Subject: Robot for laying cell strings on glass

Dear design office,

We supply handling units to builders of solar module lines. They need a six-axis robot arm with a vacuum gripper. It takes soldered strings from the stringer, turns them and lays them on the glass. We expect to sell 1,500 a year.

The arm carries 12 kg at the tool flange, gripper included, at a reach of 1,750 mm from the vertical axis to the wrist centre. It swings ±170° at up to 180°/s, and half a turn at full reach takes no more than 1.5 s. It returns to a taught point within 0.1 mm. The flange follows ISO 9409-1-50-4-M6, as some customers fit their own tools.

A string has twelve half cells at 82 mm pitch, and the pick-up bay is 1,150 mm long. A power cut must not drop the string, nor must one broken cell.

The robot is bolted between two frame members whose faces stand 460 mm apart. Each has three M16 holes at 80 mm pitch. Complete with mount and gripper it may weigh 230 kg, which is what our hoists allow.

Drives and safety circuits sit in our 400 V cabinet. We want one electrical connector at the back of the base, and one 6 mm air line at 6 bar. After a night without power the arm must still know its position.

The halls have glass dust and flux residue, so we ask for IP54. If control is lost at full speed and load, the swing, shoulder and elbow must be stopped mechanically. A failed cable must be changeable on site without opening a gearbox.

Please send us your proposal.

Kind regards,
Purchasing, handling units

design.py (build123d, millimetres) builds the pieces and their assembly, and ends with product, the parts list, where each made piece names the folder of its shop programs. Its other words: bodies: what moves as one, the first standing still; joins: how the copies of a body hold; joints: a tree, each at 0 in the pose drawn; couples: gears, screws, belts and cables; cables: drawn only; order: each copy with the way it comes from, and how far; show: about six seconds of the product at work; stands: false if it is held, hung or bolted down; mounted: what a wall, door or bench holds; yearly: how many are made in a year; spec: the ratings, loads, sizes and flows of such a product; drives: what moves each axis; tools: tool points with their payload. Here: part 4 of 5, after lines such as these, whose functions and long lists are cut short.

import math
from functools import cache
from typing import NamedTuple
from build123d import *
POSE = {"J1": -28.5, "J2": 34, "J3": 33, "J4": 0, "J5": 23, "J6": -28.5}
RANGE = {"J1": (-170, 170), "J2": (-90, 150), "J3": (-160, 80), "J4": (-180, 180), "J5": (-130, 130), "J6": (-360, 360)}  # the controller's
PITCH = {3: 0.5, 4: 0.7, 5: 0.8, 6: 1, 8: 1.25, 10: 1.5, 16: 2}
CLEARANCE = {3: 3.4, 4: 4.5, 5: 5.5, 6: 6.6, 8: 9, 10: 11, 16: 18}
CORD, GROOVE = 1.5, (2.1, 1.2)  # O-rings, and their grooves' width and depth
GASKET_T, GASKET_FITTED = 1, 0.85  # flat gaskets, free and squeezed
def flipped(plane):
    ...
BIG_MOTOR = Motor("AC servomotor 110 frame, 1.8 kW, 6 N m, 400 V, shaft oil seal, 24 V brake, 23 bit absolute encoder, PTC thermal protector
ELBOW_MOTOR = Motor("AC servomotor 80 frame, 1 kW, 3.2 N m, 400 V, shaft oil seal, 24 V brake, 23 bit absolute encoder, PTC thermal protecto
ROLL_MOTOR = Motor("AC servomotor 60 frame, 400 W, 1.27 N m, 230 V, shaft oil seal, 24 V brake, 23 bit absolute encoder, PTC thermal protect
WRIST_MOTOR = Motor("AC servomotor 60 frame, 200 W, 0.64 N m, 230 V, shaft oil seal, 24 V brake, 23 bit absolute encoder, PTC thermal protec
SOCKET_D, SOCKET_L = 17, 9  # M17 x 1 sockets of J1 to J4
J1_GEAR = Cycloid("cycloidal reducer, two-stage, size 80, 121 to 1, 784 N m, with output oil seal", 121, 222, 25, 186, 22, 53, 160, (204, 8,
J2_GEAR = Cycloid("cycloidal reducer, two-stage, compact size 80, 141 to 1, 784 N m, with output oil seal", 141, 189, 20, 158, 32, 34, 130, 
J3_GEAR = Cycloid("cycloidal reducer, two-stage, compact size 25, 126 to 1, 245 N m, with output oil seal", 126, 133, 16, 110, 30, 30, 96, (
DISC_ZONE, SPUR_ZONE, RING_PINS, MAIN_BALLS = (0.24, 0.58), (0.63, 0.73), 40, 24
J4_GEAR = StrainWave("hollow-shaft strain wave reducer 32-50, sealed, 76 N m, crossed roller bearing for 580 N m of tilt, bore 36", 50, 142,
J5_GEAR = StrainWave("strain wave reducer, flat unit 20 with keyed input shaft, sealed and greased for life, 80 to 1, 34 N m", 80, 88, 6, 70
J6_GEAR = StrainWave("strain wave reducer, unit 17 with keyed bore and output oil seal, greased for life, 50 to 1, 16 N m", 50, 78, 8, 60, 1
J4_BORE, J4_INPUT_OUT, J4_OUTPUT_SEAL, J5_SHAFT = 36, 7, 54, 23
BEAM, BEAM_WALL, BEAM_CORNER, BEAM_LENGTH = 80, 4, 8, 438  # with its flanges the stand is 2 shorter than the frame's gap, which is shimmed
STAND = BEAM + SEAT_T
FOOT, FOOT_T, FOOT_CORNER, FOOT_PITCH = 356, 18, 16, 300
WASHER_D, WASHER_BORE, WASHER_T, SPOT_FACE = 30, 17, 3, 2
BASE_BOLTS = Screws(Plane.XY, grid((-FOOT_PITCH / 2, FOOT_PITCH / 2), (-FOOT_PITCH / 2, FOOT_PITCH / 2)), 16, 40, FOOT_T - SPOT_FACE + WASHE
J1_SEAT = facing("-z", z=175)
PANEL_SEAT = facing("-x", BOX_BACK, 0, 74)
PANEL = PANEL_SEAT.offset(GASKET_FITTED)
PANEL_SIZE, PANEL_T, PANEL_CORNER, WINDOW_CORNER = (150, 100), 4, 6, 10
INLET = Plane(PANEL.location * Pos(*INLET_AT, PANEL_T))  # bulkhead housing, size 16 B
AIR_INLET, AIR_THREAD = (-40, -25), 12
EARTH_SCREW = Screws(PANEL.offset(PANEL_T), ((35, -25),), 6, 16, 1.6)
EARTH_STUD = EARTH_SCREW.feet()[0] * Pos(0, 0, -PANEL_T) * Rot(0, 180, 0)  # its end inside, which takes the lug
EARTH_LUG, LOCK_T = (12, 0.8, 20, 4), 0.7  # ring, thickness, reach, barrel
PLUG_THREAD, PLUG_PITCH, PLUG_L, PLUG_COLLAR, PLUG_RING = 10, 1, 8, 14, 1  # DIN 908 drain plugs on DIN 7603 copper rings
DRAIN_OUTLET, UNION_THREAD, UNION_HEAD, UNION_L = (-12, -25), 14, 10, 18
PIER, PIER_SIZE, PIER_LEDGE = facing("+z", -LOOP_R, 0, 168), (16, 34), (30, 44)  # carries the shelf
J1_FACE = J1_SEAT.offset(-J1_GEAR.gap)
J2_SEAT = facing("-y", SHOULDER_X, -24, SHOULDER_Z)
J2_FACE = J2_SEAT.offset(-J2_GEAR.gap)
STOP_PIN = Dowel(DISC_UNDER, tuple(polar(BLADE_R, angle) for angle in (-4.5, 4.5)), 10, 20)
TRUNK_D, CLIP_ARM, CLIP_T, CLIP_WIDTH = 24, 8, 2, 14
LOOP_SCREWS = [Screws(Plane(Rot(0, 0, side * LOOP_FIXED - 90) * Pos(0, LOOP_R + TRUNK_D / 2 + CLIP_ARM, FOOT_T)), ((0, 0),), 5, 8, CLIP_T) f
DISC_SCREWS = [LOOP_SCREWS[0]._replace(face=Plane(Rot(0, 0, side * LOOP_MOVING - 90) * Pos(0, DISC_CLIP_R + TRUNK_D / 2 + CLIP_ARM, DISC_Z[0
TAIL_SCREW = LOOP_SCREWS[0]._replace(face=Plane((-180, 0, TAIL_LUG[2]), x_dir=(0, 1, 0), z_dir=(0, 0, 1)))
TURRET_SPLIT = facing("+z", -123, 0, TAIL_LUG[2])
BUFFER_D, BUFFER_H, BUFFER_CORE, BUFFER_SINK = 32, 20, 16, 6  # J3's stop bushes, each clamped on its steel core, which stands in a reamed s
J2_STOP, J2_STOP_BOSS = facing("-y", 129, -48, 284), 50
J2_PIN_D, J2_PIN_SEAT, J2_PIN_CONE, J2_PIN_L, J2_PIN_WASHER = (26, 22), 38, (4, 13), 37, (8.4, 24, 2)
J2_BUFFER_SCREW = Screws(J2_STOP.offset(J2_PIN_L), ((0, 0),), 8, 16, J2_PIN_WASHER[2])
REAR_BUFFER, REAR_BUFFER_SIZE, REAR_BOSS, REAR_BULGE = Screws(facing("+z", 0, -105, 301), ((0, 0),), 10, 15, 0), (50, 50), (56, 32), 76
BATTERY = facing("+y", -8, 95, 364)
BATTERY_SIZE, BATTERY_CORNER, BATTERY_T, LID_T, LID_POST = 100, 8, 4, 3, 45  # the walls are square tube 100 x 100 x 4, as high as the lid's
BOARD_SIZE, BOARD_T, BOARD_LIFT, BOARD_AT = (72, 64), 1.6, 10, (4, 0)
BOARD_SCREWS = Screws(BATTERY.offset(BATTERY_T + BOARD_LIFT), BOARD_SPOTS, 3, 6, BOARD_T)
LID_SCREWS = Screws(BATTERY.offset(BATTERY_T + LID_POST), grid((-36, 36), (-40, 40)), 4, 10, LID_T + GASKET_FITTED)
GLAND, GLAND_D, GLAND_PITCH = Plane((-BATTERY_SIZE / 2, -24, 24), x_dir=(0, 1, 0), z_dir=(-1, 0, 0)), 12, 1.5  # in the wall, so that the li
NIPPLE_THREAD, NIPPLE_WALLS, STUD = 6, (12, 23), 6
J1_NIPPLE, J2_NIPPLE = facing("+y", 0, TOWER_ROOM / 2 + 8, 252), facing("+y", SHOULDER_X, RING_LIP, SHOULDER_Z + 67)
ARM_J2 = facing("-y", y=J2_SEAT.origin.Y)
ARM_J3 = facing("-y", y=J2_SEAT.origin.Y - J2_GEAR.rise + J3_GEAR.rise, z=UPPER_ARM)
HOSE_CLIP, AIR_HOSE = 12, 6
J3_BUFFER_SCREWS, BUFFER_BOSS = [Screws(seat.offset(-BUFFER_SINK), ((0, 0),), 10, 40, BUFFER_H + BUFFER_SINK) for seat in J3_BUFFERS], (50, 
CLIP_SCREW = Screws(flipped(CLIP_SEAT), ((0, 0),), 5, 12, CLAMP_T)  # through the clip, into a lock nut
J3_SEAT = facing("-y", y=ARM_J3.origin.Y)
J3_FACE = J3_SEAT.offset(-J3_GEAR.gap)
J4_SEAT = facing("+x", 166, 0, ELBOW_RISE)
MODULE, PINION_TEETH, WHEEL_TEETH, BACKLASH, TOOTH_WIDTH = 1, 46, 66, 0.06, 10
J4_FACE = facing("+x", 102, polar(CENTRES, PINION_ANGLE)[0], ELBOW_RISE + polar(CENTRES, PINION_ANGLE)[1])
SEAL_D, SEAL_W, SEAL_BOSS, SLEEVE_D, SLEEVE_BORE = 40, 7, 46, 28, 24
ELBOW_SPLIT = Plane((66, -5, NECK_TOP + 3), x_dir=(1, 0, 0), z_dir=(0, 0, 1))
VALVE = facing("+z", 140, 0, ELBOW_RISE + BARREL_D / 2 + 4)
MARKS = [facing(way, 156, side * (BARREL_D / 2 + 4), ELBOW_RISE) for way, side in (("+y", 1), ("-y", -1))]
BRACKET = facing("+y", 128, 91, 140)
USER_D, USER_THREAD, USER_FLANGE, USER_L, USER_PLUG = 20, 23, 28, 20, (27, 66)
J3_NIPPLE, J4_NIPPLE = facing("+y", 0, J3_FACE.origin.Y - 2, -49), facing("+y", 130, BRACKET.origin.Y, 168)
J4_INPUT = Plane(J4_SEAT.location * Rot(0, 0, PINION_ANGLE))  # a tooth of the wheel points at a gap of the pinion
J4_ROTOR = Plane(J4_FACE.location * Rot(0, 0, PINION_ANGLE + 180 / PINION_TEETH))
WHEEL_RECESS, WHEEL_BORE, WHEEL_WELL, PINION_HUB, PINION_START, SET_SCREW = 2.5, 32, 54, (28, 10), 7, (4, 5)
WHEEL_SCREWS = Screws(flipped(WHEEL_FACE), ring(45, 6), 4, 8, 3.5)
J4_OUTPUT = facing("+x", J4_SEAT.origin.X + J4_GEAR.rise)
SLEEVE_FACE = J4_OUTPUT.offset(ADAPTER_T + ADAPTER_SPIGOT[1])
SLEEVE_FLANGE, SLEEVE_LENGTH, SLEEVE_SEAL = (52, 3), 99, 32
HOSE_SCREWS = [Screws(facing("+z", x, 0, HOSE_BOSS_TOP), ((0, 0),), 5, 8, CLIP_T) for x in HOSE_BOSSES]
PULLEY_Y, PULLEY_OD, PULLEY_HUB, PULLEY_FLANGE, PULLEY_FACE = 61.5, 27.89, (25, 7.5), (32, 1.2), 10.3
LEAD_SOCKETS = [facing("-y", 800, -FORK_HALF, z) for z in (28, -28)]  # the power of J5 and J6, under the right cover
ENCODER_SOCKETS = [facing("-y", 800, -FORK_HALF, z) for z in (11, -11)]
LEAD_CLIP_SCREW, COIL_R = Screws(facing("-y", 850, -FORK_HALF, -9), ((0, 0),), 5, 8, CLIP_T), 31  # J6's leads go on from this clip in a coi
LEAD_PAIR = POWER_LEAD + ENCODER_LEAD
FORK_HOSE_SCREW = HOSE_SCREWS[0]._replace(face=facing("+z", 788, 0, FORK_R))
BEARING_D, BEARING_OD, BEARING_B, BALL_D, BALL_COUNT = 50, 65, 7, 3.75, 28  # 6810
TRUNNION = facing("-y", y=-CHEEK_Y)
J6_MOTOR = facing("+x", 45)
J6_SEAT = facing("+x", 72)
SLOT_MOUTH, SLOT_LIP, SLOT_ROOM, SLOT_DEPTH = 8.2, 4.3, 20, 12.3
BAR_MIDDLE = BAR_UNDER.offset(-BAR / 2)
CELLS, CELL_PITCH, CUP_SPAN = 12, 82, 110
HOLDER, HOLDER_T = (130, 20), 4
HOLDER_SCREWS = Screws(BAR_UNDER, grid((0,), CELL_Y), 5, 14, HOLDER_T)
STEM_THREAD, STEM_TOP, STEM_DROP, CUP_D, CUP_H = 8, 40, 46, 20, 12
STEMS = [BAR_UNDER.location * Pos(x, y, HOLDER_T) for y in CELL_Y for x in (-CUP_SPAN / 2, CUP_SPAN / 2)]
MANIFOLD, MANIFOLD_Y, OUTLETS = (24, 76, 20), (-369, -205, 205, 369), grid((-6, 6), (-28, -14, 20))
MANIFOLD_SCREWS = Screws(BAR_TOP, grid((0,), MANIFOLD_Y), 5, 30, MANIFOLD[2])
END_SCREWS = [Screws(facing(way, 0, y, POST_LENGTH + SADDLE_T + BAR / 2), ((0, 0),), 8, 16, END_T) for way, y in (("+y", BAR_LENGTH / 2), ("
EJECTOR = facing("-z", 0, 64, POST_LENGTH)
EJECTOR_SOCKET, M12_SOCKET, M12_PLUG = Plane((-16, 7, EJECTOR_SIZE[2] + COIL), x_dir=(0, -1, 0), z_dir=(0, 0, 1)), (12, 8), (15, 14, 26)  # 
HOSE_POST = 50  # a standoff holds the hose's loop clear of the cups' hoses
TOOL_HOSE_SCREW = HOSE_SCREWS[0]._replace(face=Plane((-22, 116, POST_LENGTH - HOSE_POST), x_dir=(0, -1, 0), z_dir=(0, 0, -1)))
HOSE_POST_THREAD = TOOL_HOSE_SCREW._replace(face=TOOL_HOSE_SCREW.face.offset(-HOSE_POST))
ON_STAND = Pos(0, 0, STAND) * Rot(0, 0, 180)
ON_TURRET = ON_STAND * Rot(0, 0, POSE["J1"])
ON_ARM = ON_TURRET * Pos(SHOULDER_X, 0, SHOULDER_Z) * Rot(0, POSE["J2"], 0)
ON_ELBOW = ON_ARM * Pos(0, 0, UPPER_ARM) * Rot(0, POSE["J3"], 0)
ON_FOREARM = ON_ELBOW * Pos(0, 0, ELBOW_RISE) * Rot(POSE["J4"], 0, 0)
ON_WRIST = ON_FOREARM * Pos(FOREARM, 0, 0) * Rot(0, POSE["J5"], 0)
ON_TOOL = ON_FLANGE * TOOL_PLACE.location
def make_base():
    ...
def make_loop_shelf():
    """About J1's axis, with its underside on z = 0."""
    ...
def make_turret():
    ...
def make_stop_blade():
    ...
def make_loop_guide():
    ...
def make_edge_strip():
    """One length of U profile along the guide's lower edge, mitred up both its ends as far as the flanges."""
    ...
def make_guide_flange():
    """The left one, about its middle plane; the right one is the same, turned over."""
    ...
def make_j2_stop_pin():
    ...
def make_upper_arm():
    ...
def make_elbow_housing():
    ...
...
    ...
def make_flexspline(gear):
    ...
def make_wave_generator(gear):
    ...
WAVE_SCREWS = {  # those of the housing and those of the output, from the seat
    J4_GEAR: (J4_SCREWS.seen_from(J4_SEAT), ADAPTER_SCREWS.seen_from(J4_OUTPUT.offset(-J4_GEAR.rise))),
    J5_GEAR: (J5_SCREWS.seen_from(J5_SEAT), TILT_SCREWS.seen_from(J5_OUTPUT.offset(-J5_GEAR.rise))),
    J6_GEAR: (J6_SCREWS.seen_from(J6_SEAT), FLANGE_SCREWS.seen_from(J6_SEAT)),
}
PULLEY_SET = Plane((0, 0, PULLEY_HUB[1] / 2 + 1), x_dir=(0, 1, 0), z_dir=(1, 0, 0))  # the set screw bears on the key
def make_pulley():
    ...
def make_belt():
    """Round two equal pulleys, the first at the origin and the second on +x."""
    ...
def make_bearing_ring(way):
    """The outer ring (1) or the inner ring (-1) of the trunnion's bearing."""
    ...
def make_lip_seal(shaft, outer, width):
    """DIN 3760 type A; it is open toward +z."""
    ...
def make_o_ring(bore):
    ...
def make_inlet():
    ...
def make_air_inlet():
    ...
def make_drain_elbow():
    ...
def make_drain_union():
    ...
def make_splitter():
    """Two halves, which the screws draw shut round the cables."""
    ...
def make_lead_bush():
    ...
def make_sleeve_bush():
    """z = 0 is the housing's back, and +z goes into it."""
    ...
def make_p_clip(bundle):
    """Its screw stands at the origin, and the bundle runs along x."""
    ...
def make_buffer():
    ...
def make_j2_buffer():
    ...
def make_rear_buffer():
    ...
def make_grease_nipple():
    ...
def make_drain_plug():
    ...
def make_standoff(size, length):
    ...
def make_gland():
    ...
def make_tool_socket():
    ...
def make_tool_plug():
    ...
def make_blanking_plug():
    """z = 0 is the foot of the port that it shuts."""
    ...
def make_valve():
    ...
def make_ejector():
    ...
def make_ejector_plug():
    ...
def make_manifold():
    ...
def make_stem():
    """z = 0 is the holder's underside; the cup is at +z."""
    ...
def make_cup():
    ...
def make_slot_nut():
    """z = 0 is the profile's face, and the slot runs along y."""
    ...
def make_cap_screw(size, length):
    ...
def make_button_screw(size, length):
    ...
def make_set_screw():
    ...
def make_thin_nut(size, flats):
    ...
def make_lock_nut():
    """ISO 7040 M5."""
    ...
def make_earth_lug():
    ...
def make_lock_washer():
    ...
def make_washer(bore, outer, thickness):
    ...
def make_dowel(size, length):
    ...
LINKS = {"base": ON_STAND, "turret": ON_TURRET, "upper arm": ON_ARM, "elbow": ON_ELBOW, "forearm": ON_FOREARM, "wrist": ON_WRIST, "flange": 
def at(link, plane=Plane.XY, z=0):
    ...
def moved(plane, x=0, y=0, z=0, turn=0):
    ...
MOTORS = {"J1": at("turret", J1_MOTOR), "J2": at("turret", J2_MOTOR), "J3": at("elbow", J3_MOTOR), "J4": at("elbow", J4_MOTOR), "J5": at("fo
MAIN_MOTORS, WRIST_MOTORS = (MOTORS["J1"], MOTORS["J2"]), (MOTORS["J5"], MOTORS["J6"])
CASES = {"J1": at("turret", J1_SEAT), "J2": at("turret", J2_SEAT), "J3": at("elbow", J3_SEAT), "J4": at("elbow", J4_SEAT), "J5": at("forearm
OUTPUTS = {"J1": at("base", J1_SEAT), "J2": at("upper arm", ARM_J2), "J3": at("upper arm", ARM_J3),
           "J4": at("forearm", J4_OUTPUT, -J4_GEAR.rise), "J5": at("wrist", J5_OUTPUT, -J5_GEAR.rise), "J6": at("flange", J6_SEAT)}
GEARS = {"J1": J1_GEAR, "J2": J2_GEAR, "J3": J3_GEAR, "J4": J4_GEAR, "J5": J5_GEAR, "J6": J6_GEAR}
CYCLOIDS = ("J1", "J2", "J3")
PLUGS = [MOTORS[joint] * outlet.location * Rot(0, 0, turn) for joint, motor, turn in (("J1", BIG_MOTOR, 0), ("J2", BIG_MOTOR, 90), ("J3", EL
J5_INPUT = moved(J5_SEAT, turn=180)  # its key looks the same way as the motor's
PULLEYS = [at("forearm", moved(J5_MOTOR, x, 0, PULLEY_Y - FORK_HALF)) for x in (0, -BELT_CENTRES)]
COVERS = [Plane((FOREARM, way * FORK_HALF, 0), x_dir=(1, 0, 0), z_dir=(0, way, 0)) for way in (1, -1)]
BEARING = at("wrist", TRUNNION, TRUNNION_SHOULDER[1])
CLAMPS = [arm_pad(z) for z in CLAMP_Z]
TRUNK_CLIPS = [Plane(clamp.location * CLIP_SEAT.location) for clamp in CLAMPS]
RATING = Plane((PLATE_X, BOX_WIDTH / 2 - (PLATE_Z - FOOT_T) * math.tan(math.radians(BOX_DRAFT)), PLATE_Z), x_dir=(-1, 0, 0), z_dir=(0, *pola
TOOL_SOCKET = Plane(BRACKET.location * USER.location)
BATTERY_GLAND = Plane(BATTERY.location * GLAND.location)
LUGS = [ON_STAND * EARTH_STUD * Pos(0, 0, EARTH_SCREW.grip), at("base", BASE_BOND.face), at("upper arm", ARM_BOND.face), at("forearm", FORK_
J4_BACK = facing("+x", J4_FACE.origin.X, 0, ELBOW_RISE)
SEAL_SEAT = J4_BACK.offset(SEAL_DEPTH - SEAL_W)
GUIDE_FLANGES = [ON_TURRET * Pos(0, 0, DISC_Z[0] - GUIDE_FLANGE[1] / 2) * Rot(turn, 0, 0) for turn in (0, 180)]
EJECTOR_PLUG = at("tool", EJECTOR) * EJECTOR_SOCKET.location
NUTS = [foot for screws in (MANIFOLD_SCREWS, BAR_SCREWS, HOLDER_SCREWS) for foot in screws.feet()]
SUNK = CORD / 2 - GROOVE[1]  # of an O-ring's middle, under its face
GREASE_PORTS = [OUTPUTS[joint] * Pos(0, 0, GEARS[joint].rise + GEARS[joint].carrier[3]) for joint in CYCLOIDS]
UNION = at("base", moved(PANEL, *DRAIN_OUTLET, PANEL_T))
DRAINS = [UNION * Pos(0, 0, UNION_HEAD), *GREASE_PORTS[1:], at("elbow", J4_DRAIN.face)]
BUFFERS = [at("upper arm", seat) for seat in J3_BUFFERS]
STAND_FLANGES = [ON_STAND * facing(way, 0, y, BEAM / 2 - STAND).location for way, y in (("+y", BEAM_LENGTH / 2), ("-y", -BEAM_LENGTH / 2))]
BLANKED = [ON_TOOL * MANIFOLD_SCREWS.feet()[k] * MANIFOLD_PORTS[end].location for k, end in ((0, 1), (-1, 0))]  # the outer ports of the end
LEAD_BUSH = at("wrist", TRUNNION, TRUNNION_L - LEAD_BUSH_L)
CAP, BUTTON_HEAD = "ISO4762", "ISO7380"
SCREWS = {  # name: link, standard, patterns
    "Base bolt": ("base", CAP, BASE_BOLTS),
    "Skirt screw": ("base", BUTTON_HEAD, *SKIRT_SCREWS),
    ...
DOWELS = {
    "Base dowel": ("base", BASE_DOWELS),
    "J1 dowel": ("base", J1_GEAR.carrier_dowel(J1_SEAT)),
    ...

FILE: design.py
O_RINGS = {  # name: bore, and link and place of each groove's face
    "J1 seat O-ring": (J1_GEAR.seals[0], ("turret", flipped(J1_SEAT))),
    "J2 seat O-ring": (J2_GEAR.seals[0], ("turret", flipped(J2_SEAT))),
    "J3 seat O-ring": (J3_GEAR.seals[0], ("elbow", flipped(J3_SEAT))),
    "J4 seat O-ring": (J4_GEAR.body + 2, ("elbow", flipped(J4_SEAT))),
    "J6 seat O-ring": (J6_GEAR.body + 2, ("wrist", flipped(J6_SEAT))),
    "J1 output O-ring": (J1_GEAR.seals[1], ("base", J1_SEAT.offset(J1_GEAR.rise))),
    "J2 output O-ring": (J2_GEAR.seals[1], ("upper arm", ARM_J2.offset(J2_GEAR.rise))),
    "J3 output O-ring": (J3_GEAR.seals[1], ("upper arm", ARM_J3.offset(J3_GEAR.rise))),
    "J4 output O-ring": (J4_OUTPUT_SEAL, ("forearm", J4_OUTPUT)),
    "Sleeve O-ring": (SLEEVE_SEAL, ("forearm", SLEEVE_FACE)),
    "J1 motor O-ring": (BIG_MOTOR.seal, ("turret", J1_FACE)),
    "J2 motor O-ring": (BIG_MOTOR.seal, ("turret", J2_FACE)),
    "J3 motor O-ring": (ELBOW_MOTOR.seal, ("elbow", J3_FACE)),
    "J4 motor O-ring": (ROLL_MOTOR.seal, ("elbow", J4_FACE)),
    "J6 motor O-ring": (WRIST_MOTOR.seal, ("wrist", J6_MOTOR)),
}


def screws(name):
    link, standard, *patterns = SCREWS[name]
    make = make_cap_screw if standard == CAP else make_button_screw
    return [LINKS[link] * seat * make(pattern.size, pattern.length) for pattern in patterns for seat in pattern.seats()]


def dowels(name):
    link, dowel = DOWELS[name]
    return [LINKS[link] * seat * make_dowel(dowel.size, dowel.length) for seat in dowel.seats()]


def o_ring(name):
    bore, (link, face) = O_RINGS[name]
    return at(link, face, SUNK) * make_o_ring(bore)


def motor_seal(place, motor):
    return place * Pos(0, 0, motor.pilot_height - motor.lip[2]) * make_lip_seal(*motor.lip)


def output_seal(joint):
    return CASES[joint] * lip_seat(GEARS[joint]).location * make_lip_seal(*GEARS[joint].lip)


if __name__ == "__main__":
    assembly = Compound(children=[
        *[ON_STAND * Pos(x, 0, BEAM / 2 - STAND) * make_stand_beam() for x in (-FOOT_PITCH / 2, FOOT_PITCH / 2)],  # Stand beam
        *[place * make_stand_flange() for place in STAND_FLANGES],  # Stand flange
        ON_STAND * make_seat_plate(),  # Seat plate-1
        ON_STAND * make_base(),  # Base-1
        at("base", z=PIER.origin.Z) * make_loop_shelf(),  # Loop shelf-1
        GREASE_PORTS[0] * make_drain_elbow(),  # Drain elbow-1
        UNION * make_drain_union(),  # Drain union-1
        ON_STAND * make_skirt(),  # Skirt-1
        ON_STAND * make_right_skirt(),  # Right skirt-1
        ON_STAND * make_seam_strip(),  # Seam strip-1
        at("base", PANEL_SEAT) * make_plate_gasket(),  # Plate gasket-1
        at("base", PANEL) * make_connector_plate(),  # Connector plate-1
        at("base", INLET) * make_inlet(),  # Inlet-1
        at("base", moved(PANEL, *AIR_INLET, PANEL_T)) * make_air_inlet(),  # Air inlet-1
        at("base", RATING) * make_rating_plate(),  # Rating plate-1
        *[ON_STAND * seat * Pos(0, 0, -WASHER_T) * make_washer(WASHER_BORE, WASHER_D, WASHER_T) for seat in BASE_BOLTS.seats()],  # Base washer
        *[ON_STAND * place * make_washer(6.4, 12, EARTH_SCREW.grip) for place in (EARTH_SCREW.feet()[0], EARTH_STUD)],  # Earth washer
        *[place * make_earth_lug() for place in LUGS],  # Earth lug
        *[place * Pos(0, 0, EARTH_LUG[1]) * make_lock_washer() for place in LUGS],  # Lock washer
        LUGS[0] * Pos(0, 0, EARTH_LUG[1] + LOCK_T) * make_thin_nut(EARTH_SCREW.size, 10),  # Earth nut-1
        *[at(link, screw.face) * make_p_clip(TRUNK_D) for link, pair in (("base", LOOP_SCREWS), ("turret", DISC_SCREWS)) for screw in pair],  # Loop clip
        ON_TURRET * make_turret(),  # Turret-1
        ON_TURRET * make_stop_blade(),  # Stop blade-1
        ON_TURRET * make_loop_guide(),  # Loop guide-1
        *[place * make_guide_flange() for place in GUIDE_FLANGES],  # Guide flange
        ON_TURRET * make_edge_strip(),  # Edge strip-1
        at("turret", J2_STOP) * make_j2_stop_pin(),  # J2 stop pin-1
        at("turret", J2_STOP) * make_j2_buffer(),  # J2 buffer-1
        at("turret", J2_BUFFER_SCREW.face) * make_washer(*J2_PIN_WASHER),  # J2 buffer washer-1
        at("turret", REAR_BUFFER.face) * make_rear_buffer(),  # Rear buffer-1
        at("turret", TURRET_SPLIT) * make_splitter(),  # Splitter-1
        at("elbow", ELBOW_SPLIT) * make_splitter(),  # Splitter-2
        *[place * make_buffer() for place in BUFFERS],  # Buffer
        *[place * Pos(0, 0, -BUFFER_SINK) * make_washer(CLEARANCE[J3_BUFFER_SCREWS[0].size], BUFFER_CORE, BUFFER_H + BUFFER_SINK) for place in BUFFERS],  # Buffer core
        at("turret", BATTERY) * make_battery_plate(),  # Battery plate-1
        at("turret", BATTERY) * make_battery_wall(),  # Battery wall-1
        at("turret", LID_SCREWS.face) * make_battery_gasket(),  # Battery gasket-1
        at("turret", LID_SCREWS.face, GASKET_FITTED) * make_battery_lid(),  # Battery lid-1
        at("turret", moved(BOARD_SCREWS.face, *BOARD_AT)) * make_backup_board(),  # Backup board-1
        *[ON_TURRET * foot * Pos(0, 0, -BOARD_LIFT) * make_standoff(BOARD_SCREWS.size, BOARD_LIFT) for foot in BOARD_SCREWS.feet()],  # Board standoff
        *[ON_TURRET * foot * Pos(0, 0, -LID_POST) * make_standoff(LID_SCREWS.size, LID_POST) for foot in LID_SCREWS.feet()],  # Lid standoff
        at("turret", BATTERY_GLAND) * make_gland(),  # Gland-1
        *[at(link, face) * make_grease_nipple() for link, face in (("turret", J1_NIPPLE), ("turret", J2_NIPPLE), ("elbow", J3_NIPPLE), ("elbow", J4_NIPPLE))],  # Grease nipple
        *[seat * make_washer(PLUG_THREAD + 0.2, PLUG_COLLAR, PLUG_RING) for seat in DRAINS],  # Sealing ring
        *[seat * Pos(0, 0, PLUG_RING) * make_drain_plug() for seat in DRAINS],  # Drain plug
        ON_ARM * make_upper_arm(),  # Upper arm-1
        *[at("upper arm", clamp) * make_harness_clamp() for clamp in CLAMPS],  # Harness clamp
        *[at("upper arm", clip) * make_p_clip(TRUNK_D) for clip in TRUNK_CLIPS],  # Trunk clip
        at("turret", TAIL_SCREW.face) * make_p_clip(TRUNK_D),  # Tail clip-1
        *[at("upper arm", clip, CLIP_T) * make_lock_nut() for clip in TRUNK_CLIPS],  # Clip nut
        ON_ELBOW * make_elbow_housing(),  # Elbow housing-1
        at("elbow", J4_ROTOR) * make_j4_pinion(),  # J4 pinion-1
        at("elbow", J4_ROTOR) * SET_SEAT.location * make_set_screw(),  # Set screw-1
        at("elbow", WHEEL_SCREWS.face) * make_j4_wheel(),  # J4 wheel-1
        at("elbow", SEAL_SEAT) * make_lip_seal(SLEEVE_D, SEAL_D, SEAL_W),  # Shaft seal-1
        at("elbow", J4_BACK) * make_sleeve_bush(),  # Sleeve bush-1
        at("elbow", VALVE) * make_valve(),  # Valve-1
        *[at("elbow", mark) * make_zero_mark() for mark in MARKS],  # Zero mark
        at("elbow", BRACKET) * make_socket_bracket(),  # Socket bracket-1
        at("elbow", TOOL_SOCKET) * make_tool_socket(),  # Tool socket-1
        at("elbow", TOOL_SOCKET) * make_tool_plug(),  # Tool plug-1
        at("forearm", J4_OUTPUT) * make_j4_adapter(),  # J4 adapter-1
        at("forearm", SLEEVE_FACE) * make_cable_sleeve(),  # Cable sleeve-1
        ON_FOREARM * make_forearm_tube(),  # Forearm tube-1
        *[at("forearm", screw.face) * make_p_clip(HOSE_CLIP) for screw in (*HOSE_SCREWS, FORK_HOSE_SCREW)],  # Hose clip
        ON_FOREARM * make_wrist_fork(),  # Wrist fork-1
        *[at("forearm", cover) * make_cover_gasket() for cover in COVERS],  # Cover gasket
        *[at("forearm", cover, GASKET_FITTED) * make_wrist_cover() for cover in COVERS],  # Wrist cover
        *[at("forearm", seat) * make_lead_socket(1) for seat in LEAD_SOCKETS],  # Lead socket
        *[at("forearm", seat) * make_lead_plug(1) for seat in LEAD_SOCKETS],  # Lead plug
        *[at("forearm", seat) * make_lead_socket(-1) for seat in ENCODER_SOCKETS],  # Encoder socket
        *[at("forearm", seat) * make_lead_plug(-1) for seat in ENCODER_SOCKETS],  # Encoder plug
        at("forearm", LEAD_CLIP_SCREW.face) * make_p_clip(LEAD_PAIR),  # Lead clip-1
        LEAD_BUSH * make_lead_bush(),  # Lead bush-1
        MOTORS["J5"] * make_motor_plate(),  # Motor plate-1
        *[place * make_pulley() for place in PULLEYS],  # Pulley
        PULLEYS[0] * PULLEY_SET.offset(key_top(WRIST_MOTOR) + SET_SCREW[1]).location * make_set_screw(),  # Set screw-2
        PULLEYS[1] * PULLEY_SET.offset(key_top(WRIST_MOTOR) + SET_SCREW[1]).location * make_set_screw(),  # Set screw-3
        PULLEYS[1] * Pos(0, 0, PULLEY_HUB[1] + PULLEY_FLANGE[1] + PULLEY_FACE / 2) * make_belt(),  # Belt-1
        ON_WRIST * make_tilting_body(),  # Tilting body-1
        at("wrist", TRUNNION) * make_trunnion(),  # Trunnion-1
        BEARING * make_bearing_ring(1),  # Bearing outer ring-1
        BEARING * make_bearing_ring(-1),  # Bearing inner ring-1
        BEARING * Pos(0, 0, BEARING_B / 2) * make_ball_row((BEARING_D + BEARING_OD) / 2, BALL_D, BALL_COUNT),  # Bearing balls-1
        at("wrist", J6_MOTOR) * make_wrist_nose(),  # Wrist nose-1
        ON_TOOL * make_tool_flange(),  # Tool flange-1
        ON_TOOL * make_tool_post(),  # Tool post-1
        ON_TOOL * make_saddle(),  # Saddle-1
        at("tool", BAR_MIDDLE) * make_bar(),  # Bar-1
        *[at("tool", screw.face) * make_end_plate() for screw in END_SCREWS],  # End plate
        *[ON_TOOL * place * make_slot_nut() for place in NUTS],  # Slot nut
        *[ON_TOOL * foot * make_cup_holder() for foot in HOLDER_SCREWS.feet()],  # Cup holder
        *[ON_TOOL * place * make_stem() for place in STEMS],  # Cup stem
        *[ON_TOOL * place * make_cup() for place in STEMS],  # Cup
        *[ON_TOOL * place * Pos(0, 0, -HOLDER_T - STEM_THREAD / 2) * make_thin_nut(STEM_THREAD, 13) for place in STEMS],  # Stem nut
        *[ON_TOOL * foot * make_manifold() for foot in MANIFOLD_SCREWS.feet()],  # Manifold
        *[place * make_blanking_plug() for place in BLANKED],  # Blanking plug
        at("tool", EJECTOR) * make_ejector(),  # Ejector-1
        EJECTOR_PLUG * make_ejector_plug(),  # Ejector plug-1
        at("tool", HOSE_POST_THREAD.face) * make_standoff(TOOL_HOSE_SCREW.size, HOSE_POST),  # Hose standoff-1
        at("tool", TOOL_HOSE_SCREW.face) * make_p_clip(HOSE_CLIP),  # Tool clip-1
        *[place * make_motor_housing(BIG_MOTOR) for place in MAIN_MOTORS],  # Main motor housing
        *[place * make_motor_stator(BIG_MOTOR) for place in MAIN_MOTORS],  # Main motor stator
        *[place * make_motor_rotor(BIG_MOTOR) for place in MAIN_MOTORS],  # Main motor rotor
        *[place * make_motor_brake(BIG_MOTOR) for place in MAIN_MOTORS],  # Main motor brake
        *[place * make_motor_encoder(BIG_MOTOR) for place in MAIN_MOTORS],  # Main motor encoder
        *[place * Pos(0, 0, z) * make_motor_bearing(BIG_MOTOR) for place in MAIN_MOTORS for z in BIG_MOTOR.bearings],  # Main motor bearing
        *[motor_seal(place, BIG_MOTOR) for place in MAIN_MOTORS],  # Main motor seal
        MOTORS["J3"] * make_motor_housing(ELBOW_MOTOR),  # Elbow motor housing-1
        MOTORS["J3"] * make_motor_stator(ELBOW_MOTOR),  # Elbow motor stator-1
        MOTORS["J3"] * make_motor_rotor(ELBOW_MOTOR),  # Elbow motor rotor-1
        MOTORS["J3"] * make_motor_brake(ELBOW_MOTOR),  # Elbow motor brake-1
        MOTORS["J3"] * make_motor_encoder(ELBOW_MOTOR),  # Elbow motor encoder-1
        *[MOTORS["J3"] * Pos(0, 0, z) * make_motor_bearing(ELBOW_MOTOR) for z in ELBOW_MOTOR.bearings],  # Elbow motor bearing
        motor_seal(MOTORS["J3"], ELBOW_MOTOR),  # Elbow motor seal-1
        MOTORS["J4"] * make_motor_housing(ROLL_MOTOR),  # Roll motor housing-1
        MOTORS["J4"] * make_motor_stator(ROLL_MOTOR),  # Roll motor stator-1
        at("elbow", J4_ROTOR) * make_motor_rotor(ROLL_MOTOR),  # Roll motor rotor-1
        MOTORS["J4"] * make_motor_brake(ROLL_MOTOR),  # Roll motor brake-1
        MOTORS["J4"] * make_motor_encoder(ROLL_MOTOR),  # Roll motor encoder-1
        *[MOTORS["J4"] * Pos(0, 0, z) * make_motor_bearing(ROLL_MOTOR) for z in ROLL_MOTOR.bearings],  # Roll motor bearing
        motor_seal(MOTORS["J4"], ROLL_MOTOR),  # Roll motor seal-1
        *[place * make_motor_housing(WRIST_MOTOR) for place in WRIST_MOTORS],  # Wrist motor housing
        *[place * make_motor_stator(WRIST_MOTOR) for place in WRIST_MOTORS],  # Wrist motor stator
        *[place * make_motor_rotor(WRIST_MOTOR) for place in WRIST_MOTORS],  # Wrist motor rotor
        *[place * make_motor_brake(WRIST_MOTOR) for place in WRIST_MOTORS],  # Wrist motor brake
        *[place * make_motor_encoder(WRIST_MOTOR) for place in WRIST_MOTORS],  # Wrist motor encoder
        *[place * Pos(0, 0, z) * make_motor_bearing(WRIST_MOTOR) for place in WRIST_MOTORS for z in WRIST_MOTOR.bearings],  # Wrist motor bearing
        *[motor_seal(place, WRIST_MOTOR) for place in WRIST_MOTORS],  # Wrist motor seal
        *[place * make_angled_plug() for place in PLUGS],  # Angled plug
        CASES["J1"] * make_reducer_case(J1_GEAR),  # J1 reducer case-1
        OUTPUTS["J1"] * make_reducer_carrier(J1_GEAR),  # J1 reducer carrier-1
        *[OUTPUTS["J1"] * Pos(0, 0, z) * make_ball_row(J1_GEAR.output, J1_GEAR.ball, MAIN_BALLS) for z in J1_GEAR.ball_rows],  # J1 main bearing
        *[OUTPUTS["J1"] * place * make_reducer_disc(J1_GEAR) for place in disc_places(J1_GEAR)],  # J1 cycloid disc
        *[OUTPUTS["J1"] * Pos(x, y) * make_reducer_crank(J1_GEAR) for x, y in J1_GEAR.cranks],  # J1 crank
        MOTORS["J1"] * make_input_gear(J1_GEAR),  # J1 input gear-1
        CASES["J2"] * make_reducer_case(J2_GEAR),  # J2 reducer case-1
        OUTPUTS["J2"] * make_reducer_carrier(J2_GEAR),  # J2 reducer carrier-1
        *[OUTPUTS["J2"] * Pos(0, 0, z) * make_ball_row(J2_GEAR.output, J2_GEAR.ball, MAIN_BALLS) for z in J2_GEAR.ball_rows],  # J2 main bearing
        *[OUTPUTS["J2"] * place * make_reducer_disc(J2_GEAR) for place in disc_places(J2_GEAR)],  # J2 cycloid disc
        *[OUTPUTS["J2"] * Pos(x, y) * make_reducer_crank(J2_GEAR) for x, y in J2_GEAR.cranks],  # J2 crank
        MOTORS["J2"] * make_input_gear(J2_GEAR),  # J2 input gear-1
        CASES["J3"] * make_reducer_case(J3_GEAR),  # J3 reducer case-1
        OUTPUTS["J3"] * make_reducer_carrier(J3_GEAR),  # J3 reducer carrier-1
        *[OUTPUTS["J3"] * Pos(0, 0, z) * make_ball_row(J3_GEAR.output, J3_GEAR.ball, MAIN_BALLS) for z in J3_GEAR.ball_rows],  # J3 main bearing
        *[OUTPUTS["J3"] * place * make_reducer_disc(J3_GEAR) for place in disc_places(J3_GEAR)],  # J3 cycloid disc
        *[OUTPUTS["J3"] * Pos(x, y) * make_reducer_crank(J3_GEAR) for x, y in J3_GEAR.cranks],  # J3 crank
        MOTORS["J3"] * make_input_gear(J3_GEAR),  # J3 input gear-1
        CASES["J4"] * make_wave_housing(J4_GEAR),  # J4 circular spline-1
        OUTPUTS["J4"] * make_flexspline(J4_GEAR),  # J4 flexspline-1
        OUTPUTS["J4"] * Pos(0, 0, J4_GEAR.row) * make_roller_row(J4_GEAR),  # J4 output bearing-1
        at("elbow", J4_INPUT) * make_wave_generator(J4_GEAR),  # J4 wave generator-1
        CASES["J5"] * make_wave_housing(J5_GEAR),  # J5 circular spline-1
        OUTPUTS["J5"] * make_flexspline(J5_GEAR),  # J5 flexspline-1
        OUTPUTS["J5"] * Pos(0, 0, J5_GEAR.row) * make_roller_row(J5_GEAR),  # J5 output bearing-1
        at("forearm", J5_INPUT) * make_wave_generator(J5_GEAR),  # J5 wave generator-1
        CASES["J6"] * make_wave_housing(J6_GEAR),  # J6 circular spline-1
        OUTPUTS["J6"] * make_flexspline(J6_GEAR),  # J6 flexspline-1
        OUTPUTS["J6"] * Pos(0, 0, J6_GEAR.row) * make_roller_row(J6_GEAR),  # J6 output bearing-1
        MOTORS["J6"] * Pos(0, 0, J6_SEAT.origin.X - J6_MOTOR.origin.X) * make_wave_generator(J6_GEAR),  # J6 wave generator-1
        output_seal("J1"),  # J1 output seal-1
        output_seal("J2"),  # J2 output seal-1
        output_seal("J3"),  # J3 output seal-1
        output_seal("J4"),  # J4 output seal-1
        output_seal("J5"),  # J5 output seal-1
        output_seal("J6"),  # J6 output seal-1
        o_ring("J1 seat O-ring"),  # J1 seat O-ring-1
        o_ring("J2 seat O-ring"),  # J2 seat O-ring-1
        o_ring("J3 seat O-ring"),  # J3 seat O-ring-1
        o_ring("J4 seat O-ring"),  # J4 seat O-ring-1
        o_ring("J6 seat O-ring"),  # J6 seat O-ring-1
        o_ring("J1 output O-ring"),  # J1 output O-ring-1
        o_ring("J2 output O-ring"),  # J2 output O-ring-1
        o_ring("J3 output O-ring"),  # J3 output O-ring-1
        o_ring("J4 output O-ring"),  # J4 output O-ring-1
        o_ring("Sleeve O-ring"),  # Sleeve O-ring-1
        o_ring("J1 motor O-ring"),  # J1 motor O-ring-1
        o_ring("J2 motor O-ring"),  # J2 motor O-ring-1
        o_ring("J3 motor O-ring"),  # J3 motor O-ring-1
        o_ring("J4 motor O-ring"),  # J4 motor O-ring-1
        o_ring("J6 motor O-ring"),  # J6 motor O-ring-1
        *dowels("Stop pin"),  # Stop pin
        *dowels("Base dowel"),  # Base dowel
        *dowels("J1 dowel"),  # J1 dowel
        *dowels("J2 dowel"),  # J2 dowel
        *dowels("J3 dowel"),  # J3 dowel
        *dowels("Tube dowel"),  # Tube dowel
        *dowels("Fork dowel"),  # Fork dowel
        *dowels("Nose dowel"),  # Nose dowel
        *dowels("Tool dowel"),  # Tool dowel
        *dowels("Saddle dowel"),  # Saddle dowel
        *dowels("Bar dowel"),  # Bar dowel
        *screws("Base bolt"),  # Base bolt
        *screws("Skirt screw"),  # Skirt screw
        *screws("Seam screw"),  # Seam screw
        *screws("Connector plate screw"),  # Connector plate screw
        *screws("Inlet screw"),  # Inlet screw
        *screws("Earth stud"),  # Earth stud
        *screws("Base bond screw"),  # Base bond screw
        *screws("Side screw"),  # Side screw
        *screws("Shelf screw"),  # Shelf screw
        *screws("Loop clip screw"),  # Loop clip screw
        *screws("J1 carrier screw"),  # J1 carrier screw
        *screws("J1 case screw"),  # J1 case screw
        *screws("J1 gear screw"),  # J1 gear screw
        *screws("J1 motor screw"),  # J1 motor screw
        *screws("J2 case screw"),  # J2 case screw
        *screws("J2 gear screw"),  # J2 gear screw
        *screws("J2 motor screw"),  # J2 motor screw
        *screws("Disc clip screw"),  # Disc clip screw
        *screws("Guide screw"),  # Guide screw
        *screws("Blade screw"),  # Blade screw
        *screws("Tail clip screw"),  # Tail clip screw
        *screws("J2 buffer screw"),  # J2 buffer screw
        *screws("Turret splitter screw"),  # Turret splitter screw
        *screws("Battery plate screw"),  # Battery plate screw
        *screws("Board screw"),  # Board screw
        *screws("Lid screw"),  # Lid screw
        *screws("J2 carrier screw"),  # J2 carrier screw
        *screws("J3 carrier screw"),  # J3 carrier screw
        *screws("J3 buffer screw"),  # J3 buffer screw
        *screws("Arm bond screw"),  # Arm bond screw
        *screws("Clamp screw"),  # Clamp screw
        *screws("Trunk clip screw"),  # Trunk clip screw
        *screws("J3 case screw"),  # J3 case screw
        *screws("J3 gear screw"),  # J3 gear screw
        *screws("J3 motor screw"),  # J3 motor screw
        *screws("J4 housing screw"),  # J4 housing screw

        *screws("J4 wheel screw"),  # J4 wheel screw
        *screws("J4 motor screw"),  # J4 motor screw
        *screws("Elbow splitter screw"),  # Elbow splitter screw
        *screws("Valve screw"),  # Valve screw
        *screws("Mark screw"),  # Mark screw
        *screws("Bracket screw"),  # Bracket screw
        *screws("Socket screw"),  # Socket screw
        *screws("Adapter screw"),  # Adapter screw
        *screws("Sleeve screw"),  # Sleeve screw
        *screws("Tube screw"),  # Tube screw
        *screws("Fork screw"),  # Fork screw
        *screws("Fork bond screw"),  # Fork bond screw
        *screws("Hose clip screw"),  # Hose clip screw
        *screws("Lead socket screw"),  # Lead socket screw
        *screws("Lead clip screw"),  # Lead clip screw
        *screws("J5 housing screw"),  # J5 housing screw
        *screws("J5 motor screw"),  # J5 motor screw
        *screws("Motor plate screw"),  # Motor plate screw
        *screws("Cover screw"),  # Cover screw
        *screws("J5 output screw"),  # J5 output screw
        *screws("Trunnion screw"),  # Trunnion screw
        *screws("Nose screw"),  # Nose screw
        *screws("J6 motor screw"),  # J6 motor screw
        *screws("J6 gear screw"),  # J6 gear screw
        *screws("J6 housing screw"),  # J6 housing screw
        *screws("Flange screw"),  # Flange screw
        *screws("Post screw"),  # Post screw
        *screws("Saddle screw"),  # Saddle screw
        *screws("Bar screw"),  # Bar screw
        *screws("Holder screw"),  # Holder screw
        *screws("Manifold screw"),  # Manifold screw
        *screws("Ejector screw"),  # Ejector screw
        *screws("Tool clip screw"),  # Tool clip screw
        *screws("End screw"),  # End screw
    ])


# ================================================================ pieces
YELLOW, BLACK, WHITE = "#e8920e paint", "#18181a paint", "#e6e6e2 paint"
PIECES, BODIES = {}, {body: [] for body in (*list(LINKS)[:-1], *(f"{joint} rotor" for joint in MOTORS), "J4 input", "J5 input")}


def copies(name, first, last=None):
    return [f"{name}-{k}" for k in range(first, (last or first) + 1)]


def enter(name, bodies, **entry):
    """Lists a piece, and gives its copies to their bodies in turn."""
    PIECES[name] = entry
    for k, body in enumerate([bodies] if isinstance(bodies, str) else bodies):
        BODIES["flange" if body == "tool" else body].append(f"{name}-{k + 1}")


def made(name, bodies, material, finish):
    enter(name, bodies, folder=name.lower().replace(" ", "_"), material=material, finish=finish)


def bought(name, bodies, sold_as, material, finish, grams, *threads):
    enter(name, bodies, bought=sold_as, material=material, finish=finish, grams=round(grams, 1), **({"threads": list(threads)} if threads else {}))


def thread(male, size, pitch, start, end, place=Location()):
    return {"male": male, "d": size, "pitch": pitch, "from": list((place * Pos(0, 0, start)).position), "to": list((place * Pos(0, 0, end)).position)}


def tapped(pattern, depth=None):
    return [thread(False, pattern.size, PITCH[pattern.size], 0, -(depth or pattern.length - pattern.grip + 1.5), foot) for foot in pattern.feet()]


made("Stand beam", ["base"] * 2, "mild steel S235", WHITE)
made("Stand flange", ["base"] * 2, "mild steel S235", WHITE)
made("Seat plate", "base", "mild steel S235", WHITE)
made("Base", "base", "ductile iron", YELLOW)  # the foundry relieves the iron castings and treats those of A356 to T6
made("Loop shelf", "base", "acetal (POM)", "black plastic")
made("Skirt", "base", "steel DC01", YELLOW)
made("Right skirt", "base", "steel DC01", YELLOW)
made("Seam strip", "base", "mild steel S235", YELLOW)
made("Plate gasket", "base", "rubber NBR", "black rubber")
made("Connector plate", "base", "mild steel S235", "zinc steel")
made("Rating plate", "base", "aluminium 5052-H32", "aluminium")
made("Turret", "turret", "ductile iron", YELLOW)
made("Stop blade", "turret", "structural steel S355", "blackened steel")
made("Loop guide", "turret", "steel DC01", "zinc steel")
made("Guide flange", ["turret"] * 2, "steel DC01", "zinc steel")
made("J2 stop pin", "turret", "structural steel S355", YELLOW)
made("Battery plate", "turret", "mild steel S235", BLACK)
made("Battery wall", "turret", "mild steel S235", BLACK)
made("Battery gasket", "turret", "rubber NBR", "black rubber")
made("Battery lid", "turret", "steel DC01", BLACK)
made("Backup board", "turret", "FR4", "green")
made("Upper arm", "upper arm", "ductile iron", YELLOW)
made("Harness clamp", ["upper arm"] * 2, "steel DC01", BLACK)
made("Elbow housing", "elbow", "aluminium A356", YELLOW)
made("J4 pinion", "J4 rotor", "case-hardening steel 16MnCr5", "steel")
made("J4 wheel", "J4 input", "case-hardening steel 16MnCr5", "steel")
made("Zero mark", ["elbow"] * 2, "mild steel S235", "blackened steel")
made("Socket bracket", "elbow", "steel DC01", BLACK)
made("J4 adapter", "forearm", "aluminium 6061-T6", YELLOW)
made("Cable sleeve", "forearm", "steel C45", "steel")
made("Forearm tube", "forearm", "aluminium A356", YELLOW)
made("Wrist fork", "forearm", "aluminium A356", YELLOW)
made("Cover gasket", ["forearm"] * 2, "rubber NBR", "black rubber")
made("Wrist cover", ["forearm"] * 2, "aluminium A380", YELLOW)
made("Motor plate", "forearm", "mild steel S235", "zinc steel")
made("Tilting body", "wrist", "aluminium A356", YELLOW)
made("Trunnion", "wrist", "steel C45", "steel")
made("Wrist nose", "wrist", "aluminium 6061-T6", YELLOW)
made("Tool flange", "flange", "steel C45", "blackened steel")
made("Tool post", "tool", "aluminium 6061-T6", "aluminium")
made("Saddle", "tool", "aluminium 6061-T6", "aluminium")
made("Bar", "tool", "aluminium 6063-T6", "aluminium")
made("End plate", ["tool"] * 2, "aluminium 5052-H32", "aluminium")
made("Cup holder", ["tool"] * CELLS, "aluminium 5052-H32", "aluminium")

MOTOR_SIZES = {"Main motor": (BIG_MOTOR, {"J1": "turret", "J2": "turret"}), "Elbow motor": (ELBOW_MOTOR, {"J3": "elbow"}),
               "Roll motor": (ROLL_MOTOR, {"J4": "elbow"}), "Wrist motor": (WRIST_MOTOR, {"J5": "forearm", "J6": "wrist"})}
MOTOR_PARTS = {}
for name, (motor, links) in MOTOR_SIZES.items():
    hosts, sockets = list(links.values()), [thread(True, SOCKET_D, 1, 0, SOCKET_L, face.location) for face in motor.outlets() if motor.plugged]
    bought(f"{name} housing", hosts, motor.name, "aluminium", BLACK, 0.25 * motor.grams, *sockets)
    bought(f"{name} stator", hosts, motor.name, "electrical steel and copper", "copper", 0.36 * motor.grams)
    bought(f"{name} rotor", [f"{joint} rotor" for joint in links], motor.name, "steel", "steel", 0.22 * motor.grams, *tapped(shaft_thread(motor)))
    bought(f"{name} bearing", [host for host in hosts for _ in motor.bearings], motor.name, "bearing steel", "ground steel", 0.015 * motor.grams)
    bought(f"{name} brake", hosts, motor.name, "steel", "blackened steel", 0.13 * motor.grams)
    bought(f"{name} encoder", hosts, motor.name, "FR4 and glass", "dark green plastic", 0.01 * motor.grams)
    bought(f"{name} seal", hosts, motor.name, "rubber FKM", "black rubber", motor.shaft * motor.lip[2] / 30)
    for k, joint in enumerate(links, 1):
        MOTOR_PARTS[joint] = [f"{name} {part}-{k}" for part in ("stator", "rotor", "housing", "brake", "encoder", "seal")] + copies(f"{name} bearing", 2 * k - 1, 2 * k)

REDUCER_PARTS = {}
for joint, fixed, output in (("J1", "turret", "base"), ("J2", "turret", "upper arm"), ("J3", "elbow", "upper arm")):
    gear = GEARS[joint]
    bought(f"{joint} reducer case", fixed, gear.name, "alloy steel", YELLOW, 0.35 * gear.grams)
    bought(f"{joint} reducer carrier", output, gear.name, "alloy steel", "steel", 0.41 * gear.grams, *tapped(gear.carrier_screws(Plane.XY)))
    bought(f"{joint} main bearing", [output] * 2, gear.name, "bearing steel", "ground steel", 0.01 * gear.grams)
    bought(f"{joint} cycloid disc", [output] * 2, gear.name, "bearing steel", "ground steel", 0.07 * gear.grams)
    bought(f"{joint} crank", [output] * 3, gear.name, "case-hardened steel", "steel", 0.02 * gear.grams)
    bought(f"{joint} input gear", f"{joint} rotor", gear.name, "case-hardened steel", "steel", 0.02 * gear.grams)
    bought(f"{joint} output seal", fixed, gear.name, "rubber NBR", "black rubber", gear.output * gear.lip[2] ** 2 / 250)
    REDUCER_PARTS[joint] = [f"{joint} reducer case-1", f"{joint} reducer carrier-1", f"{joint} output seal-1", *copies(f"{joint} main bearing", 1, 2), *copies(f"{joint} cycloid disc", 1, 2), *copies(f"{joint} crank", 1, 3)]
for joint, fixed, output, driven in (("J4", "elbow", "forearm", "J4 input"), ("J5", "forearm", "wrist", "J5 input"), ("J6", "wrist", "flange", "J6 rotor")):
    gear, share = GEARS[joint], 0.11 if joint == "J6" else 0.17  # of the wave generator, which on J6 has no shaft
    bought(f"{joint} circular spline", fixed, gear.name, "alloy steel", YELLOW if gear is J4_GEAR else "blackened steel", (0.79 - share) * gear.grams)
    bought(f"{joint} flexspline", output, gear.name, "alloy steel", "steel", 0.2 * gear.grams, *tapped(WAVE_SCREWS[gear][1]))
    bought(f"{joint} output bearing", output, gear.name, "bearing steel", "ground steel", gear.output * gear.roller ** 2 / 60)
    bought(f"{joint} output seal", fixed, gear.name, "rubber NBR", "black rubber", gear.output / 40)
    bought(f"{joint} wave generator", driven, gear.name, "alloy steel", "steel", share * gear.grams, *(tapped(WHEEL_SCREWS.seen_from(J4_INPUT)) if gear is J4_GEAR else []))
    REDUCER_PARTS[joint] = [f"{joint} {part}-1" for part in ("circular spline", "flexspline", "output bearing", "output seal", "wave generator") if (joint, part) != ("J6", "wave generator")]

BEARING_NAME, STEM_NAME = "deep groove ball bearing 6810-2RS, sealed, 50 x 65 x 7", "level compensator M8, 10 stroke, with 0.5 restrictor and ribbed silicone suction cup 20 for wafers"
bought("Bearing outer ring", "forearm", BEARING_NAME, "bearing steel", "ground steel", 23.6)
bought("Bearing inner ring", "wrist", BEARING_NAME, "bearing steel", "ground steel", 20.7)
bought("Bearing balls", "wrist", BEARING_NAME, "bearing steel", "ground steel", 6.9)
bought("Pulley", ["J5 rotor", "J5 input"], "timing pulley HTD 3M, 30 teeth, 9 mm belt, bore 11 with keyway", "aluminium 6061", "aluminium", 24,
       thread(False, SET_SCREW[0], PITCH[SET_SCREW[0]], key_top(WRIST_MOTOR) + 0.3, PULLEY_HUB[0] / 2, PULLEY_SET.location))
bought("Belt", "forearm", "timing belt round-tooth 3 mm, 9 wide, endless, 390 long, 130 teeth", "rubber", "black rubber", 7.7)
PIECES["Belt"]["flexible"] = True
bought("Shaft seal", "elbow", f"rotary shaft seal {SLEEVE_D} x {SEAL_D} x {SEAL_W}, type A, nbr", "rubber NBR", "black rubber", 7)
bought("Angled plug", ["turret"] * 4 + ["elbow"] * 4, "angled motor plug M17, keyed, 630 V 20 A", "zinc", "nickel", 70, thread(False, SOCKET_D, 1, 1, SOCKET_L))
for name, sold_as in (("Lead", "sealed wire-to-wire power connector, 3 poles, earth and a brake pair, 600 V 8 A, IP67"), ("Encoder", "sealed and screened wire-to-wire signal connector, 6 poles, 30 V 1 A, IP67")):
    for part, grams in (("socket", 5), ("plug", 6)):
        bought(f"{name} {part}", ["forearm"] * 2, f"{sold_as}, keyed and latched, with cord clamps and a fixing ear", "PA6", "black plastic", grams)
bought("Lead clip", "forearm", f"P-clip {LEAD_PAIR} mm, band 14 wide, rubber-lined steel, M5", "zinc steel", "black rubber", 6)
bought("Lead bush", "wrist", "slit rubber sealing insert 22 x 7, for a 5 and a 4 mm lead", "rubber NBR", "black rubber", 2.9)
bought("Sleeve bush", "elbow", "slit rubber sealing insert for a 40 bore, with collar, for five cables of 3 to 5 mm, IP65", "rubber NBR", "black rubber", 26)
bought("Inlet", "base", "heavy-duty bulkhead connector size 16 B, modular, 20 contacts 500 V 16 A and 50 signal contacts, with flange gasket", "aluminium", "#8d9296 paint", 330)
bought("Air inlet", "base", "push-in bulkhead union M12 x 1, for 6 tube", "brass", "nickel", 20, thread(True, AIR_THREAD, 1, 0, -16))
bought("Drain elbow", "base", "push-in swivel elbow M10 x 1, for 8 tube, with sealing ring", "brass", "nickel", 24, thread(True, PLUG_THREAD, PLUG_PITCH, 0, -PLUG_L))
bought("Drain union", "base", "push-in bulkhead union M14 x 1, for 8 tube, female M10 x 1", "brass", "nickel", 28, thread(True, UNION_THREAD, 1, 0, -UNION_L), thread(False, PLUG_THREAD, PLUG_PITCH, UNION_HEAD, 0))
bought("Splitter", ["turret", "elbow"], "split fan-out box for a 24 mm sleeve, with slit grommets", "PA6", "black plastic", 70)
BUFFER_NAME, BUFFERED = "polyurethane stop bush 32 x 20, bonded to a steel core 16 x 26, bore 11", ["upper arm"] * 2
bought("Buffer", BUFFERED, BUFFER_NAME, "TPU", "black rubber", 13.5)
bought("Buffer core", BUFFERED, BUFFER_NAME, "steel", "zinc steel", 21.6)
bought("J2 buffer", "turret", "polyurethane sleeve 32 x 22 x 24, 95 Shore A", "TPU", "black rubber", 12)
bought("J2 buffer washer", "turret", "large washer ISO 7093 8.4 x 24 x 2", "steel", "blackened steel", 6.2)
bought("Rear buffer", "turret", "polyurethane buffer spring 50 x 50, 95 Shore A, 550 J in 25 of stroke, with an M10 x 15 stud", "TPU", "black rubber", 135, thread(True, REAR_BUFFER.size, PITCH[REAR_BUFFER.size], 0, -REAR_BUFFER.length))
bought("Grease nipple", ["turret"] * 2 + ["elbow"] * 2, "straight cone grease nipple with M6 thread", "zinc steel", "zinc steel", 3.1, thread(True, NIPPLE_THREAD, 1, 0, -5.5))
DRAINED = ["base", "upper arm", "upper arm", "elbow"]
bought("Sealing ring", DRAINED, "flat sealing ring DIN 7603 10 x 14 x 1, copper, for M10", "copper", "copper", 0.6)
bought("Drain plug", DRAINED, "screw plug DIN908 M10x1, steel, hexagon socket 5", "mild steel S235", "zinc steel", 7.3, thread(True, PLUG_THREAD, PLUG_PITCH, 0, -PLUG_L))
for name, link, pattern, length in (("Board standoff", "turret", BOARD_SCREWS, BOARD_LIFT), ("Lid standoff", "turret", LID_SCREWS, LID_POST), ("Hose standoff", "tool", TOOL_HOSE_SCREW, HOSE_POST)):
    size = pattern.size
    bought(name, [link] * len(pattern.spots), f"male-female hexagon standoff M{size} x {length} + {STUD}, brass", "brass", "brass", length * size / 13,
           thread(True, size, PITCH[size], 0, -STUD), thread(False, size, PITCH[size], length, length - 2 * size))
enter("Gland", "turret", bought=f"GLAND M{GLAND_D}", finish="black plastic")
for name, links in (("Loop clip", ["base"] * 2 + ["turret"] * 2), ("Tail clip", "turret"), ("Trunk clip", ["upper arm"] * 2)):
    bought(name, links, "P-clip 24 mm, band 14 wide, rubber-lined steel, M5", "zinc steel", "black rubber", 12)
bought("Edge strip", "turret", "edge protection strip for 1.5 sheet, nylon U profile lined with elastic acrylic adhesive, cut to 760", "PA6", "white plastic", 8.2)
enter("Clip nut", ["upper arm"] * 2, bought=f"ISO7040 M{CLIP_SCREW.size}")
for name, links in (("Hose clip", ["forearm"] * 3), ("Tool clip", "tool")):
    bought(name, links, "P-clip 12 mm, band 14 wide, nylon, M5", "PA6", "white plastic", 2)
bought("Valve", "elbow", "3/2 solenoid shut-off and dump valve, normally open, 24 V 2 W, push-in 6", "aluminium", "#5a1f2c plastic", 120)
bought("Tool socket", "elbow", "panel socket M23, 12 poles, 24 V 2 A", "zinc", "nickel", 45, thread(True, USER_THREAD, 1, 8, USER_L))
bought("Tool plug", "elbow", "cable plug M23, 12 poles, keyed", "zinc", "nickel", 90, thread(False, USER_THREAD, 1, 10, USER_L))
bought("Ejector", "tool", "compact vacuum ejector, 60 l/min, with regulator set to -30 kPa, normally open 24 V suction valve, normally closed 24 V blow-off valve, non-return valve, filter, silencer "
       "and 24 V vacuum switch, all on one M12 socket", "aluminium", "#3a3d42 plastic", 170, thread(True, M12_SOCKET[0], 1, 0, M12_SOCKET[1], EJECTOR_SOCKET.location))
bought("Ejector plug", "tool", "angled cable plug M12, 5 poles, A-coded, 24 V 4 A, IP67", "PA6", "black plastic", 12, thread(False, M12_SOCKET[0], 1, 1, M12_SOCKET[1]))
bought("Manifold", ["tool"] * len(MANIFOLD_Y), "push-in manifold, 2 x 6 and 6 x 4 tube", "PBT", "light grey plastic", 45)
bought("Blanking plug", ["tool"] * len(BLANKED), "blanking plug for a 6 mm push-in port", "PBT", "red plastic", 1)
bought("Cup stem", ["tool"] * len(STEMS), STEM_NAME, "brass", "nickel", 22, thread(True, STEM_THREAD, PITCH[STEM_THREAD], 0, -22))
bought("Cup", ["tool"] * len(STEMS), STEM_NAME, "silicone", "white rubber", 1.2)
enter("Stem nut", ["tool"] * len(STEMS), bought=f"ISO4035 M{STEM_THREAD}")
bought("Slot nut", ["tool"] * len(NUTS), "T-slot nut for profile, slot 8, M5, steel", "mild steel", "zinc steel", 14.3, thread(False, 5, PITCH[5], 1.2 - SLOT_LIP, -6.4 - SLOT_LIP))
enter("Set screw", ["J4 rotor", "J5 rotor", "J5 input"], bought="ISO4026 M{}x{}".format(*SET_SCREW), finish="blackened steel")
enter("Base washer", ["base"] * 4, bought=f"ISO7089 M{BASE_BOLTS.size}", finish="blackened steel")
enter("Earth washer", ["base"] * 2, bought=f"ISO7089 M{EARTH_SCREW.size}")
BONDED = ["base", "base", "upper arm", "forearm"]
bought("Earth lug", BONDED, "uninsulated cable lug for an M6 stud, 2.5 mm2", "copper, tinned", "tin", 1.2)
bought("Lock washer", BONDED, "serrated lock washer DIN 6798 A 6.4", "spring steel", "zinc steel", 0.4)
enter("Earth nut", "base", bought=f"ISO4035 M{EARTH_SCREW.size}")
TURNING = {"J1 gear screw": "J1 rotor", "J2 gear screw": "J2 rotor", "J3 gear screw": "J3 rotor", "J4 wheel screw": "J4 input", "J6 gear screw": "J6 rotor"}
for name, (link, standard, *patterns) in SCREWS.items():
    enter(name, [TURNING.get(name, link)] * sum(len(pattern.spots) for pattern in patterns), bought=f"{standard} M{patterns[0].size}x{patterns[0].length}",
          finish="zinc steel" if link == "tool" or standard == BUTTON_HEAD else "blackened steel")
for name, (link, dowel) in DOWELS.items():
    if dowel is STOP_PIN:
        bought(name, [link] * len(dowel.spots), f"hardened dowel pin ISO 8734, {dowel.size} x {dowel.length}", "bearing steel", "ground steel", 12.1)
    else:
        enter(name, [link] * len(dowel.spots), bought=f"ISO2338 {dowel.size}x{dowel.length}")
for name, (bore_d, (link, _)) in O_RINGS.items():
    enter(name, link, bought=f"ORING {bore_d}x{CORD}", material="rubber NBR", finish="black rubber")


# ================================================================ axes
def way(place, direction=(0, 0, 1)):
    return [round(v, 6) for v in (place * Pos(direction)).position - place.position]


def spot(place, point=(0, 0, 0)):
    return [round(v, 3) for v in (place * Pos(point)).position]


def hinge(name, on, moves, place, direction, **more):
    return {"name": name, "type": "hinge", "on": on, "moves": moves, "at": spot(place), "axis": way(place, direction), **more}


X, Y, Z = (1, 0, 0), (0, 1, 0), (0, 0, 1)
CHAIN = {"J1": ("base", "turret", Z), "J2": ("turret", "upper arm", Y), "J3": ("upper arm", "elbow", Y), "J4": ("elbow", "forearm", X), "J5": ("forearm", "wrist", Y), "J6": ("wrist", "flange", X)}
JOINTS = [hinge(joint, on, moves, Pos(CASES[joint].position) * Location((0, 0, 0), LINKS[on].orientation), axis, range=[limit - POSE[joint] for limit in RANGE[joint]])
          for joint, (on, moves, axis) in CHAIN.items()]
JOINTS += [hinge(f"{joint} rotor", link, f"{joint} rotor", MOTORS[joint], Z) for _, links in MOTOR_SIZES.values() for joint, link in links.items()]
JOINTS += [hinge("J4 input", "elbow", "J4 input", CASES["J4"], Z), hinge("J5 input", "forearm", "J5 input", PULLEYS[1], Z)]
COUPLES = [{"follows": f"{joint} rotor", "drive": joint, "ratio": sense * GEARS[joint].ratio, "between": [f"{joint} input gear-1", f"{joint} crank-1"], "unit": True}
           for joint, sense in zip(CYCLOIDS, (1, -1, 1))]
COUPLES += [{"follows": follows, "drive": joint, "ratio": -GEARS[joint].ratio, "between": [f"{joint} wave generator-1", f"{joint} flexspline-1"], "unit": True}
            for joint, follows in (("J4", "J4 input"), ("J5", "J5 input"), ("J6", "J6 rotor"))]
COUPLES += [{"follows": "J4 rotor", "drive": "J4 input", "ratio": -WHEEL_TEETH / PINION_TEETH, "between": ["J4 pinion-1", "J4 wheel-1"]},
            {"follows": "J5 rotor", "drive": "J5 input", "between": ["Pulley-1", "Pulley-2"], "belt": "Belt-1"}]
# Each rating is the lesser of the reducer's own and the motor's torque times the ratio, at 80% (cycloidal) or 70% (strain wave).
RATINGS = {"J1": (580, 1400, 180), "J2": (670, 1960, 170), "J3": (245, 612, 180), "J4": (63, 190, 360), "J5": (34, 74, 360), "J6": (16, 34, 500)}  # N m rated and peak, degrees a second
DRIVES = [{"joint": joint, "by": MOTOR_PARTS[joint][:2], "rated": rated, "peak": peak, "speed": speed, "brake": True} for joint, (rated, peak, speed) in RATINGS.items()]


# ================================================================ order of assembly
def every(name):
    return [copy for members in BODIES.values() for copy in members if copy.rsplit("-", 1)[0] == name]


def put(what, place=None, travel=60, direction=Z):
    """A step; what comes along the place's z axis, unless another direction is named."""
    names = [what] if isinstance(what, str) else what
    members = [copy for name in names for copy in ([name] if name[0] == "@" or name[-1].isdigit() else every(name))]
    return {"put": members} if place is None else {"put": members, "from": way(place, direction), "travel": travel}


def drive(name, only=None, spare=1):
    """The steps that drive a set of screws, one for each pattern."""
    link, _, *patterns = SCREWS[name]
    steps, first = [], 1
    for pattern in patterns:
        steps.append(put(copies(name, first, first + len(pattern.spots) - 1), at(link, pattern.face), pattern.length + spare))
        first += len(pattern.spots)
    return steps if only is None else steps[only:only + 1]


def press(name):
    link, dowel = DOWELS[name]
    return put(name, at(link, dowel.face), dowel.length)


def lay(name):
    link, face = O_RINGS[name][1]
    return put(name, at(link, face), 60)


def group(name, *steps):
    return {"group": name, "steps": [each for step in steps for each in (step if isinstance(step, list) else [step])]}


BACK = (0, 0, -1)


def cycloid_drive(joint):
    """The reducer on its seat, and the motor with its input gear behind it."""
    return [group(f"{joint} reducer", put(REDUCER_PARTS[joint]), lay(f"{joint} seat O-ring"), lay(f"{joint} output O-ring"), press(f"{joint} dowel")),
            put(f"@{joint} reducer", CASES[joint]), *drive(f"{joint} case screw"),
            group(f"{joint} motor", put(MOTOR_PARTS[joint]), lay(f"{joint} motor O-ring"), put(f"{joint} input gear", MOTORS[joint]), drive(f"{joint} gear screw")),
            put(f"@{joint} motor", MOTORS[joint], 220, BACK), *drive(f"{joint} motor screw")]


def close_drain(k):
    return [put(f"{name}-{k}", DRAINS[k - 1], 15) for name in ("Sealing ring", "Drain plug")]


def fit_buffer(k):
    return [put([f"Buffer-{k}", f"Buffer core-{k}"], BUFFERS[k - 1], 15), *drive("J3 buffer screw", k - 1)]


def steer(members, place, *moves):
    """A step with several straight moves, given from the place outward."""
    return {"put": members, "path": [way(place, move) for move in moves]}
